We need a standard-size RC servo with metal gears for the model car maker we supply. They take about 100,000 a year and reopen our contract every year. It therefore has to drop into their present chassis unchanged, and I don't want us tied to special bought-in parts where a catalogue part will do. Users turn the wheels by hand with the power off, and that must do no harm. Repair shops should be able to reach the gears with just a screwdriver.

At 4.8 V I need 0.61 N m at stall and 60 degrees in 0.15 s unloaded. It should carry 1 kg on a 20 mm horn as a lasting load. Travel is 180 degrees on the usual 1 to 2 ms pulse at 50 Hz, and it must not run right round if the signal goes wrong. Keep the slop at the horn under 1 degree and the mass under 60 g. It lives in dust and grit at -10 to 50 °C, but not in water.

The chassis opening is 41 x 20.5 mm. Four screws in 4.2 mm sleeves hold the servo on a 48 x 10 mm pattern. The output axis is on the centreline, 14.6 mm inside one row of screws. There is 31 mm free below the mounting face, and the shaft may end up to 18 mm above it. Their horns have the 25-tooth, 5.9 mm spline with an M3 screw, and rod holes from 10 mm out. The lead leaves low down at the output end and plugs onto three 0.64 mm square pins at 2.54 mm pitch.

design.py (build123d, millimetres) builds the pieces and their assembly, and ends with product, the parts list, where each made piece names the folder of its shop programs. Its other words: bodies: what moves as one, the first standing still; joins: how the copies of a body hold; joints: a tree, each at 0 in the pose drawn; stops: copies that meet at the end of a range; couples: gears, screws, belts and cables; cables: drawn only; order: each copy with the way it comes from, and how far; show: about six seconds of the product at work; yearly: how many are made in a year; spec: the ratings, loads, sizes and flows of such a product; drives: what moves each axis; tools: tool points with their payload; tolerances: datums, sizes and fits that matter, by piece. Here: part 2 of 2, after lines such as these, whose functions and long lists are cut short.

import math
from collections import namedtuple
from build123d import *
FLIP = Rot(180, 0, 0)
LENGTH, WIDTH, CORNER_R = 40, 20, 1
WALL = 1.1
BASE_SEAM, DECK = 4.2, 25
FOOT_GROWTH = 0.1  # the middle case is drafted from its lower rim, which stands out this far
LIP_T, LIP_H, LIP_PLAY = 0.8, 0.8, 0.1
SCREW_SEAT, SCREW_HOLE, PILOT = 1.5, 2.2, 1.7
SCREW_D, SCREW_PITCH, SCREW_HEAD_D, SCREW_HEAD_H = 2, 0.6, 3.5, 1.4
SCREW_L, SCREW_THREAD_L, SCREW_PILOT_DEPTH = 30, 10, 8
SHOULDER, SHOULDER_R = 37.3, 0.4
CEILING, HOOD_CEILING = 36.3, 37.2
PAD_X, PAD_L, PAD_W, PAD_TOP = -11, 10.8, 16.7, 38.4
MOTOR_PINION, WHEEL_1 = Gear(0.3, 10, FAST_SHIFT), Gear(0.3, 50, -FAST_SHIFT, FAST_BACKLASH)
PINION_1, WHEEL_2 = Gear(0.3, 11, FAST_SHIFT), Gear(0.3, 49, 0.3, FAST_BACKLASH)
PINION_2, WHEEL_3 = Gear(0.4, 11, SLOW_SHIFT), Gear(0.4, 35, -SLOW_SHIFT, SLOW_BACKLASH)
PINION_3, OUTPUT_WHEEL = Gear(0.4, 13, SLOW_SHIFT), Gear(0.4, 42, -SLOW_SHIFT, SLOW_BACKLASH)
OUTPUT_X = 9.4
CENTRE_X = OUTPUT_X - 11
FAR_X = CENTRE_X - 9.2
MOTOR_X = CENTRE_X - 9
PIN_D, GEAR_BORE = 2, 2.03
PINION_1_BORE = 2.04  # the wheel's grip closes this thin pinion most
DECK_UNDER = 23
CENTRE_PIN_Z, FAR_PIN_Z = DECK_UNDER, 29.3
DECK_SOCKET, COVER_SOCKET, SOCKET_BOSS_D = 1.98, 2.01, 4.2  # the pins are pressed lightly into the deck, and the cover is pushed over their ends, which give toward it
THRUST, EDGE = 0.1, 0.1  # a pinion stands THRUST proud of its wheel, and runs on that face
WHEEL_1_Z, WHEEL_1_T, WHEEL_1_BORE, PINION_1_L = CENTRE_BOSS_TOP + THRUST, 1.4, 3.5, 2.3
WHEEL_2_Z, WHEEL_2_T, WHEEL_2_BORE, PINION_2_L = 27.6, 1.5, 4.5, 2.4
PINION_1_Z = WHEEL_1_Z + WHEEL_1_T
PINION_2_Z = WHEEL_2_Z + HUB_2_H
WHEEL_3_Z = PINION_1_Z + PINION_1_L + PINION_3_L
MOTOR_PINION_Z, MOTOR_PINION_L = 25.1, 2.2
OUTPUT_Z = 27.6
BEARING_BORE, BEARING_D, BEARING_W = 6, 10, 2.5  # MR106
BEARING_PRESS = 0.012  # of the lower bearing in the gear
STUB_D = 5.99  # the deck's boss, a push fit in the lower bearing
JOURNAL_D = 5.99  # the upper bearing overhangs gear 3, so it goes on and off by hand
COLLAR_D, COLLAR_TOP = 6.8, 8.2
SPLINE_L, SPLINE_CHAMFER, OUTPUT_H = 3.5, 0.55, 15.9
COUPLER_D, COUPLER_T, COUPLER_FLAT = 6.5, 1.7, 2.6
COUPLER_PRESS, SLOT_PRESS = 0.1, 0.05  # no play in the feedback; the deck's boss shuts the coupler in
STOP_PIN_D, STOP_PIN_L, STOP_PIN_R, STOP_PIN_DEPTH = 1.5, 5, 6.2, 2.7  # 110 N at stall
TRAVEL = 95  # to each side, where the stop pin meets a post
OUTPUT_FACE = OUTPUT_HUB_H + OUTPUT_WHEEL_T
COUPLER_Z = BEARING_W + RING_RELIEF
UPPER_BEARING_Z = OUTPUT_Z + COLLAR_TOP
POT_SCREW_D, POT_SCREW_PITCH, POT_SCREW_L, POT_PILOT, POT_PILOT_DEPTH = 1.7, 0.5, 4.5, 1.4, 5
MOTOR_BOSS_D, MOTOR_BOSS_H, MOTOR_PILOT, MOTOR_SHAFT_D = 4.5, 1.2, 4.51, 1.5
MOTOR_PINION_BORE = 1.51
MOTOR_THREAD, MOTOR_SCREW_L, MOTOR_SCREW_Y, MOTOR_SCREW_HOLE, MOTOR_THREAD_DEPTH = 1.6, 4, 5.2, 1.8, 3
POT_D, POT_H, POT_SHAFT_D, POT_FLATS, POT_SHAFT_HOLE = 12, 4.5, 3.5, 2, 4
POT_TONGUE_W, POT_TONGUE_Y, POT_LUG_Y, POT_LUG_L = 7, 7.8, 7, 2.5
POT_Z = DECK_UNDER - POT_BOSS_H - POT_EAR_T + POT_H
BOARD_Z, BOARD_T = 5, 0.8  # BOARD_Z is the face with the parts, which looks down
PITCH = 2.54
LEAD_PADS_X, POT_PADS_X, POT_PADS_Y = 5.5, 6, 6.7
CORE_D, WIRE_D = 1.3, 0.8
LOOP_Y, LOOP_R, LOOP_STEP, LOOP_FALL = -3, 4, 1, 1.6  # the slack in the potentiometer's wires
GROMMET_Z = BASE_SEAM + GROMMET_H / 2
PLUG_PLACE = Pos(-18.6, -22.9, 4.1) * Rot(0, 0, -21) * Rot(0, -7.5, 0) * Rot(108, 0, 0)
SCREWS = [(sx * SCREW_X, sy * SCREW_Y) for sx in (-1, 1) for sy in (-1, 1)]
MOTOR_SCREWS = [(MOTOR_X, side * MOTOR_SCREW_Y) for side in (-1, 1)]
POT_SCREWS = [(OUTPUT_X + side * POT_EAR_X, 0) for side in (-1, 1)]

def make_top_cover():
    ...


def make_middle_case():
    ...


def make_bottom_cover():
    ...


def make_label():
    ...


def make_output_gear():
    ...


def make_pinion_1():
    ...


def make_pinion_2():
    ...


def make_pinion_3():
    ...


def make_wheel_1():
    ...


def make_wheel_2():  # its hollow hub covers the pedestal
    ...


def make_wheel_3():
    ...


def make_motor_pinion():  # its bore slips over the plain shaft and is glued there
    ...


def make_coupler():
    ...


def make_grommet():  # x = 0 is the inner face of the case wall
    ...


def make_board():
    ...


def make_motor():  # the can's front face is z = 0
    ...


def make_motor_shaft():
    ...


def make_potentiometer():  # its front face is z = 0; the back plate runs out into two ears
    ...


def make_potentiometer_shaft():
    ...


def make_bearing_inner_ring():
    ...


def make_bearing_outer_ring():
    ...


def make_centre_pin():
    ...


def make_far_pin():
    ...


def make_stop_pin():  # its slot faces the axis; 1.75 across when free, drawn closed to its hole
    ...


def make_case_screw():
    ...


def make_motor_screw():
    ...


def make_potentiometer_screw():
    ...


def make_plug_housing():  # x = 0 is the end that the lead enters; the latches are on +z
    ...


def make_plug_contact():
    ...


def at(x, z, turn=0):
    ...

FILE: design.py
if __name__ == "__main__":
    inner_ring, outer_ring = make_bearing_inner_ring(), make_bearing_outer_ring()
    case_screw, motor_screw, pot_screw, contact = make_case_screw(), make_motor_screw(), make_potentiometer_screw(), make_plug_contact()
    assembly = Compound(children=[
        Location() * make_middle_case(),  # Middle case-1
        Location() * make_top_cover(),  # Top cover-1
        Location() * make_bottom_cover(),  # Bottom cover-1
        at(PAD_X, PAD_TOP) * make_label(),  # Label-1
        *[Pos(x, y, SCREW_SEAT) * FLIP * case_screw for x, y in SCREWS],  # Case screw
        at(MOTOR_X, DECK_UNDER) * make_motor(),  # Motor-1
        at(MOTOR_X, DECK_UNDER) * make_motor_shaft(),  # Motor shaft-1
        *[Pos(x, y, DECK) * motor_screw for x, y in MOTOR_SCREWS],  # Motor screw
        at(MOTOR_X, MOTOR_PINION_Z, 180 / MOTOR_PINION.teeth) * make_motor_pinion(),  # Motor pinion-1
        at(CENTRE_X, CENTRE_PIN_Z) * make_centre_pin(),  # Centre pin-1
        at(FAR_X, FAR_PIN_Z) * make_far_pin(),  # Far pin-1
        at(CENTRE_X, WHEEL_1_Z) * make_wheel_1(),  # First wheel-1
        at(CENTRE_X, PINION_1_Z) * make_pinion_1(),  # First pinion-1
        at(FAR_X, WHEEL_2_Z) * make_wheel_2(),  # Second wheel-1
        at(FAR_X, PINION_2_Z, 180 / PINION_2.teeth) * make_pinion_2(),  # Second pinion-1
        at(CENTRE_X, WHEEL_3_Z, 180) * make_wheel_3(),  # Third wheel-1
        at(CENTRE_X, WHEEL_3_Z, 180 / PINION_3.teeth) * FLIP * make_pinion_3(),  # Third pinion-1
        at(OUTPUT_X, OUTPUT_Z) * make_output_gear(),  # Output gear-1
        at(OUTPUT_X + STOP_PIN_R, OUTPUT_Z + OUTPUT_FACE - STOP_PIN_DEPTH) * make_stop_pin(),  # Stop pin-1
        at(OUTPUT_X, OUTPUT_Z + COUPLER_Z) * make_coupler(),  # Coupler-1
        *[at(OUTPUT_X, z) * inner_ring for z in (OUTPUT_Z, UPPER_BEARING_Z)],  # Bearing inner ring
        *[at(OUTPUT_X, z) * outer_ring for z in (OUTPUT_Z, UPPER_BEARING_Z)],  # Bearing outer ring
        at(OUTPUT_X, POT_Z) * make_potentiometer(),  # Potentiometer-1
        at(OUTPUT_X, POT_Z) * make_potentiometer_shaft(),  # Potentiometer shaft-1
        *[Pos(x, y, POT_Z - POT_H) * FLIP * pot_screw for x, y in POT_SCREWS],  # Potentiometer screw
        at(0, BOARD_Z + BOARD_T) * FLIP * make_board(),  # Control board-1
        at(LENGTH / 2 + FOOT_GROWTH - WALL - LIP_PLAY, GROMMET_Z) * make_grommet(),  # Grommet-1
        PLUG_PLACE * make_plug_housing(),  # Plug housing-1
        *[PLUG_PLACE * Pos(0, k * PITCH, 0) * contact for k in (-1, 0, 1)],  # Plug contact
    ])

# The ribbon's red core, from the grommet round the case to the plug, as x, y, z and the ribbon's lean toward the case.
LEAD_WAY = [(31.6, 6.6, 4.6, 65), (27, 18.5, 2.6, 50), (12, 27, 2, 45), (-3, 28.8, 2, 40), (-11.6, 26, 2, 22), (-21, 19, 2.3, 3),
            (-28.5, 10.4, 2.6, -10), (-33.4, -1.2, 2.8, -20), (-33, -9.8, 3, -25), (-30, -15.4, 3.1, -25), (-24.2, -20, 3.5, -20)]


def lead_core(k, finish):
    """One core of the lead, from its pad on the board to its contact; k is 1 for white, 0 for red, -1 for black."""
    top = BOARD_Z + BOARD_T
    bend = 3.2 * CORE_D
    way = [[(LEAD_PADS_X, k * PITCH, top - BOARD_T / 2), (0, 0, 1)], [(LEAD_PADS_X, k * PITCH, top + 0.3), (0, 0, 1)],
           [(LEAD_PADS_X + bend, k * 2.2, top + 0.3 + bend), (1, 0, 0)],
           [(LENGTH / 2 - 2.2, k * CORE_D, GROMMET_Z), (1, 0, 0)], [(LENGTH / 2 + 6, k * CORE_D, GROMMET_Z), (1, 0, 0)]]
    entry = PLUG_PLACE * Pos(0, k * PITCH, 0)
    route = [way[-1][0], *[spot[:3] for spot in LEAD_WAY], PLUG_PLACE.position]
    for before, (x, y, z, lean), after in zip(route, LEAD_WAY, route[2:]):
        heading = (Vector(after) - Vector(before)).normalized()
        inward = Vector(-heading.Y, heading.X, 0).normalized()
        stack = Vector(0, 0, 1) * math.cos(math.radians(lean)) + inward * math.sin(math.radians(lean))
        way.append([Vector(x, y, z) + stack * k * CORE_D, heading])
    way += [[(entry * Pos(x, 0, 0)).position, entry.x_axis.direction] for x in (0, 5)]
    return {"d": CORE_D, "finish": finish, "through": [["case", list(point), list(heading)] for point, heading in way]}


def pot_wire(k, finish):
    """A wire from a lug of the potentiometer to its pad, 40 long: it is soldered with the board beside the case, and then lies in a loop above the lead."""
    lug_x, lug_z, pad_x, top = OUTPUT_X + k * PITCH, POT_Z + 1 - POT_H - POT_LUG_L, POT_PADS_X - k * PITCH, BOARD_Z + BOARD_T
    bend, radius = 4 * WIRE_D, LOOP_R + k * LOOP_STEP
    z, down = lug_z - bend, [0, 0, -1]
    low = z - LOOP_FALL
    way = [([lug_x, POT_LUG_Y, lug_z], down), ([lug_x, POT_LUG_Y - bend, z], [0, -1, 0]),
           ([POT_PADS_X + radius, LOOP_Y, z], [0, -1, 0]), ([POT_PADS_X, LOOP_Y - radius, (z + low) / 2], [-1, 0, -0.2]), ([POT_PADS_X - radius, LOOP_Y, low], [0, 1, 0]),
           ([pad_x, POT_PADS_Y - bend, low], [0, 1, 0]), ([pad_x, POT_PADS_Y, low - bend], down), ([pad_x, POT_PADS_Y, top], down),
           ([pad_x, POT_PADS_Y, top - BOARD_T / 2], down)]
    return {"d": WIRE_D, "finish": finish, "through": [["case", point, heading] for point, heading in way]}


def hinge(name, body, x):
    return {"name": name, "type": "hinge", "on": "case", "moves": body, "at": [x, 0, DECK], "axis": [0, 0, 1]}


def mesh(follows, drive, wheel, pinion, between):
    return {"follows": follows, "drive": drive, "ratio": -wheel.teeth / pinion.teeth, "between": between}


ABOVE, BELOW = {"from": [0, 0, 1], "travel": 25}, {"from": [0, 0, -1], "travel": 35}
MOTOR_NAME = "brushed DC motor 16 x 17, 4.8 V, 17000 rpm, stall 0.0045 N m at 1.85 A, plain shaft 1.5"
POT_NAME = "rotary potentiometer 12 mm, 5k linear, 220 deg, flatted shaft 3.5, two fixing ears"
BEARING_NAME = "ball bearing MR106, 6 x 10 x 2.5"
PLUG_NAME = "JR receiver plug for supply and pulse, 3 poles at 2.54 mm, 6 V 3 A"

product = {
    "name": "Standard RC servo with metal gears",
    "yearly": 100000,
    "pieces": {
        "Top cover": {"folder": "top_cover", "material": "PA6-GF30", "finish": "#45443f plastic"},
        "Middle case": {"folder": "middle_case", "material": "PA6-GF30", "finish": "#343435 matt plastic"},
        "Bottom cover": {"folder": "bottom_cover", "material": "PA6-GF30", "finish": "#3c3b38 plastic"},
        "Label": {"folder": "label", "material": "PET", "finish": "#d8dde4 plastic"},
        "Output gear": {"folder": "output_gear", "material": "brass C360", "finish": "brass"},
        "First wheel": {"folder": "first_wheel", "material": "brass C360", "finish": "brass"},
        "Second wheel": {"folder": "second_wheel", "material": "brass C360", "finish": "brass"},
        "Third wheel": {"folder": "third_wheel", "material": "brass C360", "finish": "brass"},
        "Motor pinion": {"folder": "motor_pinion", "material": "brass C360", "finish": "brass"},
        "First pinion": {"folder": "first_pinion", "material": "alloy steel 42CrMo4", "finish": "steel"},
        "Second pinion": {"folder": "second_pinion", "material": "alloy steel 42CrMo4", "finish": "steel"},
        "Third pinion": {"folder": "third_pinion", "material": "alloy steel 42CrMo4", "finish": "steel"},
        "Coupler": {"folder": "coupler", "material": "acetal (POM)", "finish": "#e8dca8 plastic"},
        "Grommet": {"folder": "grommet", "material": "TPE", "finish": "black rubber"},
        "Control board": {"folder": "control_board", "material": "FR4", "finish": "green plastic"},
        "Motor": {"bought": MOTOR_NAME, "material": "steel", "finish": "zinc steel", "grams": 14,
                  "threads": [{"male": False, "d": MOTOR_THREAD, "pitch": 0.35, "from": [0, y, 0], "to": [0, y, -MOTOR_THREAD_DEPTH]} for _, y in MOTOR_SCREWS]},
        "Motor shaft": {"bought": MOTOR_NAME, "material": "steel", "finish": "steel", "grams": 0.3},
        "Potentiometer": {"bought": POT_NAME, "material": "steel", "finish": "zinc steel", "grams": 1.4},
        "Potentiometer shaft": {"bought": POT_NAME, "material": "brass", "finish": "brass", "grams": 0.8},
        "Bearing inner ring": {"bought": BEARING_NAME, "material": "bearing steel 100Cr6", "finish": "steel", "grams": 0.2},
        "Bearing outer ring": {"bought": BEARING_NAME, "material": "bearing steel 100Cr6", "finish": "steel", "grams": 0.4},
        "Centre pin": {"bought": "hardened dowel pin 2 m6 x 15, steel", "material": "hardened steel, 60 HRC", "finish": "ground steel", "grams": 0.37},
        "Far pin": {"bought": "hardened dowel pin 2 m6 x 8, steel, ISO 8734", "material": "hardened steel, 60 HRC", "finish": "ground steel", "grams": 0.2},
        "Stop pin": {"bought": "slotted spring pin ISO 8752 1.5 x 5, heavy duty, 1.58 kN", "material": "spring steel", "finish": "steel", "grams": 0.05},
        "Case screw": {"bought": "pan-head screw for plastics 2 x 30, cross recess", "material": "steel", "finish": "nickel", "grams": 0.65,
                       "threads": [{"male": True, "d": SCREW_D, "pitch": -SCREW_PITCH, "from": [0, 0, SCREW_THREAD_L - SCREW_L], "to": [0, 0, -SCREW_L]}]},
        "Motor screw": {"bought": "ISO7045 M1.6x4", "finish": "zinc steel"},  # set with thread lock
        "Potentiometer screw": {"bought": "pan-head screw for plastics 1.7 x 4.5, cross recess", "material": "steel", "finish": "zinc steel", "grams": 0.1,
                                "threads": [{"male": True, "d": POT_SCREW_D, "pitch": -POT_SCREW_PITCH, "from": [0, 0, 0], "to": [0, 0, -POT_SCREW_L]}]},
        "Plug housing": {"bought": PLUG_NAME, "material": "PBT", "finish": "#333230 plastic", "grams": 0.2},
        "Plug contact": {"bought": PLUG_NAME, "material": "phosphor bronze", "finish": "nickel", "grams": 0.08},
    },
    "bodies": {
        "case": ["Middle case-1"],
        "output": ["Output gear-1", "Stop pin-1", "Coupler-1", "Potentiometer shaft-1", "Bearing outer ring-1", "Bearing inner ring-2"],
        "third gear": ["Third wheel-1", "Third pinion-1"],
        "second gear": ["Second wheel-1", "Second pinion-1"],
        "first gear": ["First wheel-1", "First pinion-1"],
        "rotor": ["Motor shaft-1", "Motor pinion-1"],
    },
    "joins": [
        ["First pinion-1", "First wheel-1", "press"], ["Second pinion-1", "Second wheel-1", "press"], ["Third pinion-1", "Third wheel-1", "press"],
        ["Motor pinion-1", "Motor shaft-1", "glue"], ["Stop pin-1", "Output gear-1", "press"], ["Coupler-1", "Output gear-1", "press"],
        ["Bearing outer ring-1", "Output gear-1", "press"], ["Coupler-1", "Potentiometer shaft-1", "press"],
        ["Centre pin-1", "Middle case-1", "press"], ["Far pin-1", "Middle case-1", "press"],
        ["Control board-1", "Motor-1", "solder"], ["Label-1", "Top cover-1", "glue"],
    ],
    "joints": [
        {**hinge("output", "output", OUTPUT_X), "range": [-TRAVEL, TRAVEL]},
        hinge("third gear", "third gear", CENTRE_X), hinge("second gear", "second gear", FAR_X),
        hinge("first gear", "first gear", CENTRE_X), hinge("rotor", "rotor", MOTOR_X),
    ],
    "stops": [{"joint": "output", "at": side * TRAVEL, "between": ["Stop pin-1", "Top cover-1"]} for side in (-1, 1)],
    "couples": [
        mesh("third gear", "output", OUTPUT_WHEEL, PINION_3, ["Third pinion-1", "Output gear-1"]),
        mesh("second gear", "third gear", WHEEL_3, PINION_2, ["Second pinion-1", "Third wheel-1"]),
        mesh("first gear", "second gear", WHEEL_2, PINION_1, ["First pinion-1", "Second wheel-1"]),
        mesh("rotor", "first gear", WHEEL_1, MOTOR_PINION, ["Motor pinion-1", "First wheel-1"]),
    ],
    "drives": [{"joint": "output", "by": ["Motor-1", "Motor shaft-1"], "rated": 0.2, "peak": 0.68, "speed": 400, "brake": False}],
    # 1 kg on a 20 mm horn is the rated 0.2 N m; no horn is fitted, so the load stands on the spline
    "tools": [{"on": "Output gear-1", "at": [OUTPUT_X, 0, OUTPUT_Z + OUTPUT_H], "payload_kg": 1}],
    # One rail: 4.8 to 6 V from the receiver, 1.85 to 2.3 A at stall, by the red and black cores (24 AWG, plug 3 A) to J1 on the board.
    # Pulses come by the white core to the controller U1. The motor's tags are soldered into the board, across the bridge Q1 to Q4, the marked one in M1.2.
    # The potentiometer hangs with U1 on the 3.3 V regulator U2, 0.7 mA, by three wires to J2. There is no brake or stop button: without pulses the bridge is off.
    "cables": [lead_core(1, "white plastic"), lead_core(0, "#c4203a plastic"), lead_core(-1, "black plastic"),
               pot_wire(-1, "red plastic"), pot_wire(0, "yellow plastic"), pot_wire(1, "blue plastic")],
    "order": [
        {"group": "first gear", "steps": [{"put": ["First wheel-1"]}, {"put": ["First pinion-1"], **ABOVE}]},
        {"group": "second gear", "steps": [{"put": ["Second wheel-1"]}, {"put": ["Second pinion-1"], **ABOVE}]},
        {"group": "third gear", "steps": [{"put": ["Third pinion-1"]}, {"put": ["Third wheel-1"], **ABOVE}]},
        {"group": "motor", "steps": [{"put": ["Motor-1", "Motor shaft-1"]}, {"put": ["Motor pinion-1"], **ABOVE}]},
        {"group": "output", "steps": [{"put": ["Output gear-1"]}, {"put": ["Stop pin-1"], **ABOVE}, {"put": ["Coupler-1"], **BELOW},
                                      {"put": ["Bearing inner ring-1", "Bearing outer ring-1"], **BELOW}]},
        {"put": ["Middle case-1"]},
        {"put": ["Potentiometer-1", "Potentiometer shaft-1"], **BELOW},  # with its wires on
        {"put": ["Potentiometer screw-1", "Potentiometer screw-2"], **BELOW},
        {"put": ["@first gear"], "path": [[0, 0, 0.3], [0.6, 2.6, 0], [0, 0, 20]]},
        {"put": ["Centre pin-1", "Far pin-1"], **ABOVE},
        {"put": ["@motor"], **BELOW},
        {"put": ["Motor screw-1", "Motor screw-2"], **ABOVE},
        {"put": ["@second gear"], **ABOVE},
        {"put": ["@output"], **ABOVE},  # the stop pin along the case, the potentiometer's flats across it
        {"put": ["@third gear"], **ABOVE},
        {"put": ["Bearing inner ring-2", "Bearing outer ring-2"], **ABOVE},
        {"put": ["Top cover-1"], **ABOVE},
        # The potentiometer's wires are soldered to the board while it lies beside the case.
        # Board, grommet and plug come joined by the soldered lead, and go in together; they are listed in turn
        {"put": ["Control board-1"], **BELOW},
        {"put": ["Grommet-1"], **BELOW},
        {"put": ["Plug housing-1", "Plug contact-1", "Plug contact-2", "Plug contact-3"], **BELOW},
        {"put": ["Bottom cover-1"], **BELOW},
        {"put": [f"Case screw-{n}" for n in (1, 2, 3, 4)], **BELOW},
        {"put": ["Label-1"], **ABOVE},  # after the final test, which stores neutral and both ends in the controller
    ],
    "show": [{"move": {"output": 90}, "seconds": 1.2}, {"move": {"output": -90}, "seconds": 2}, {"move": {"output": 45}, "seconds": 1.4},
             {"move": {"output": -30}, "seconds": 0.8}, {"move": {"output": 0}, "seconds": 0.6}],
    "spec": {"grams": 53, "volts": 4.8, "watts": 8.9, "use": "vehicle", "celsius": [-10, 50],
             "mates": [["Output gear-1", "M3"], ["Top cover-1", "holes 48"]],
             "work": [{"drive": "output", "by": "motor", "out": "output", "travel": 180, "newtons": 200, "rated": 680}],
             "loads": [{"joint": "output", "newton_metres": 0.68}]},
    "tolerances": {
        "Middle case": {"datums": [[0, WIDTH / 2 - 0.5, DECK], [CENTRE_X, 0, DECK]],
                        "features": [{"at": [x, 0, z], "d": d, "size": [-band, band], "position": 0.11} for x, z, d, band in
                                     ((CENTRE_X, CENTRE_PIN_Z + 1, DECK_SOCKET, 0.035), (FAR_X, FAR_PIN_Z + 1, DECK_SOCKET, 0.035),
                                      (MOTOR_X, DECK_UNDER + 0.5, MOTOR_PILOT, 0.04), (OUTPUT_X, OUTPUT_Z + 1, STUB_D, 0.04))]},
        "Top cover": {"datums": [[0, WIDTH / 2 - 0.5, DECK], [CENTRE_X, 0, SHOULDER]],
                      "features": [{"at": [x, 0, CEILING + 0.7], "d": d, "size": band, "position": 0.11} for x, d, band in
                                   ((CENTRE_X, COVER_SOCKET, [-0.035, 0.035]), (FAR_X, COVER_SOCKET, [-0.035, 0.035]), (OUTPUT_X, BEARING_D, [-0.04, 0.06]))]},
        "Motor pinion": {"features": [{"at": [0, 0, MOTOR_PINION_L / 2], "d": MOTOR_PINION_BORE, "size": [-0.01, 0.01]}]},
        **{f"{name} pinion": {"features": [{"at": [0, 0, 1], "d": bore, "size": [-0.01, 0.01]}]}
           for name, bore in (("First", PINION_1_BORE), ("Second", GEAR_BORE), ("Third", GEAR_BORE))},
        "Coupler": {"features": [{"at": [0, 0, COUPLER_T / 2], "d": COUPLER_D + COUPLER_PRESS, "size": [-0.05, 0.07]}]},
        "Output gear": {"datums": [[COLLAR_D / 2 - EDGE, 0, COLLAR_TOP], [0, 0, COLLAR_TOP + 1]],
                        "features": [{"at": [0, 0, COLLAR_TOP + 1], "d": JOURNAL_D, "size": [-0.005, 0.005]},
                                     {"at": [0, 0, BEARING_W / 2], "d": BEARING_D - BEARING_PRESS, "size": [-0.006, 0.004], "position": 0.03}]},
    },
}
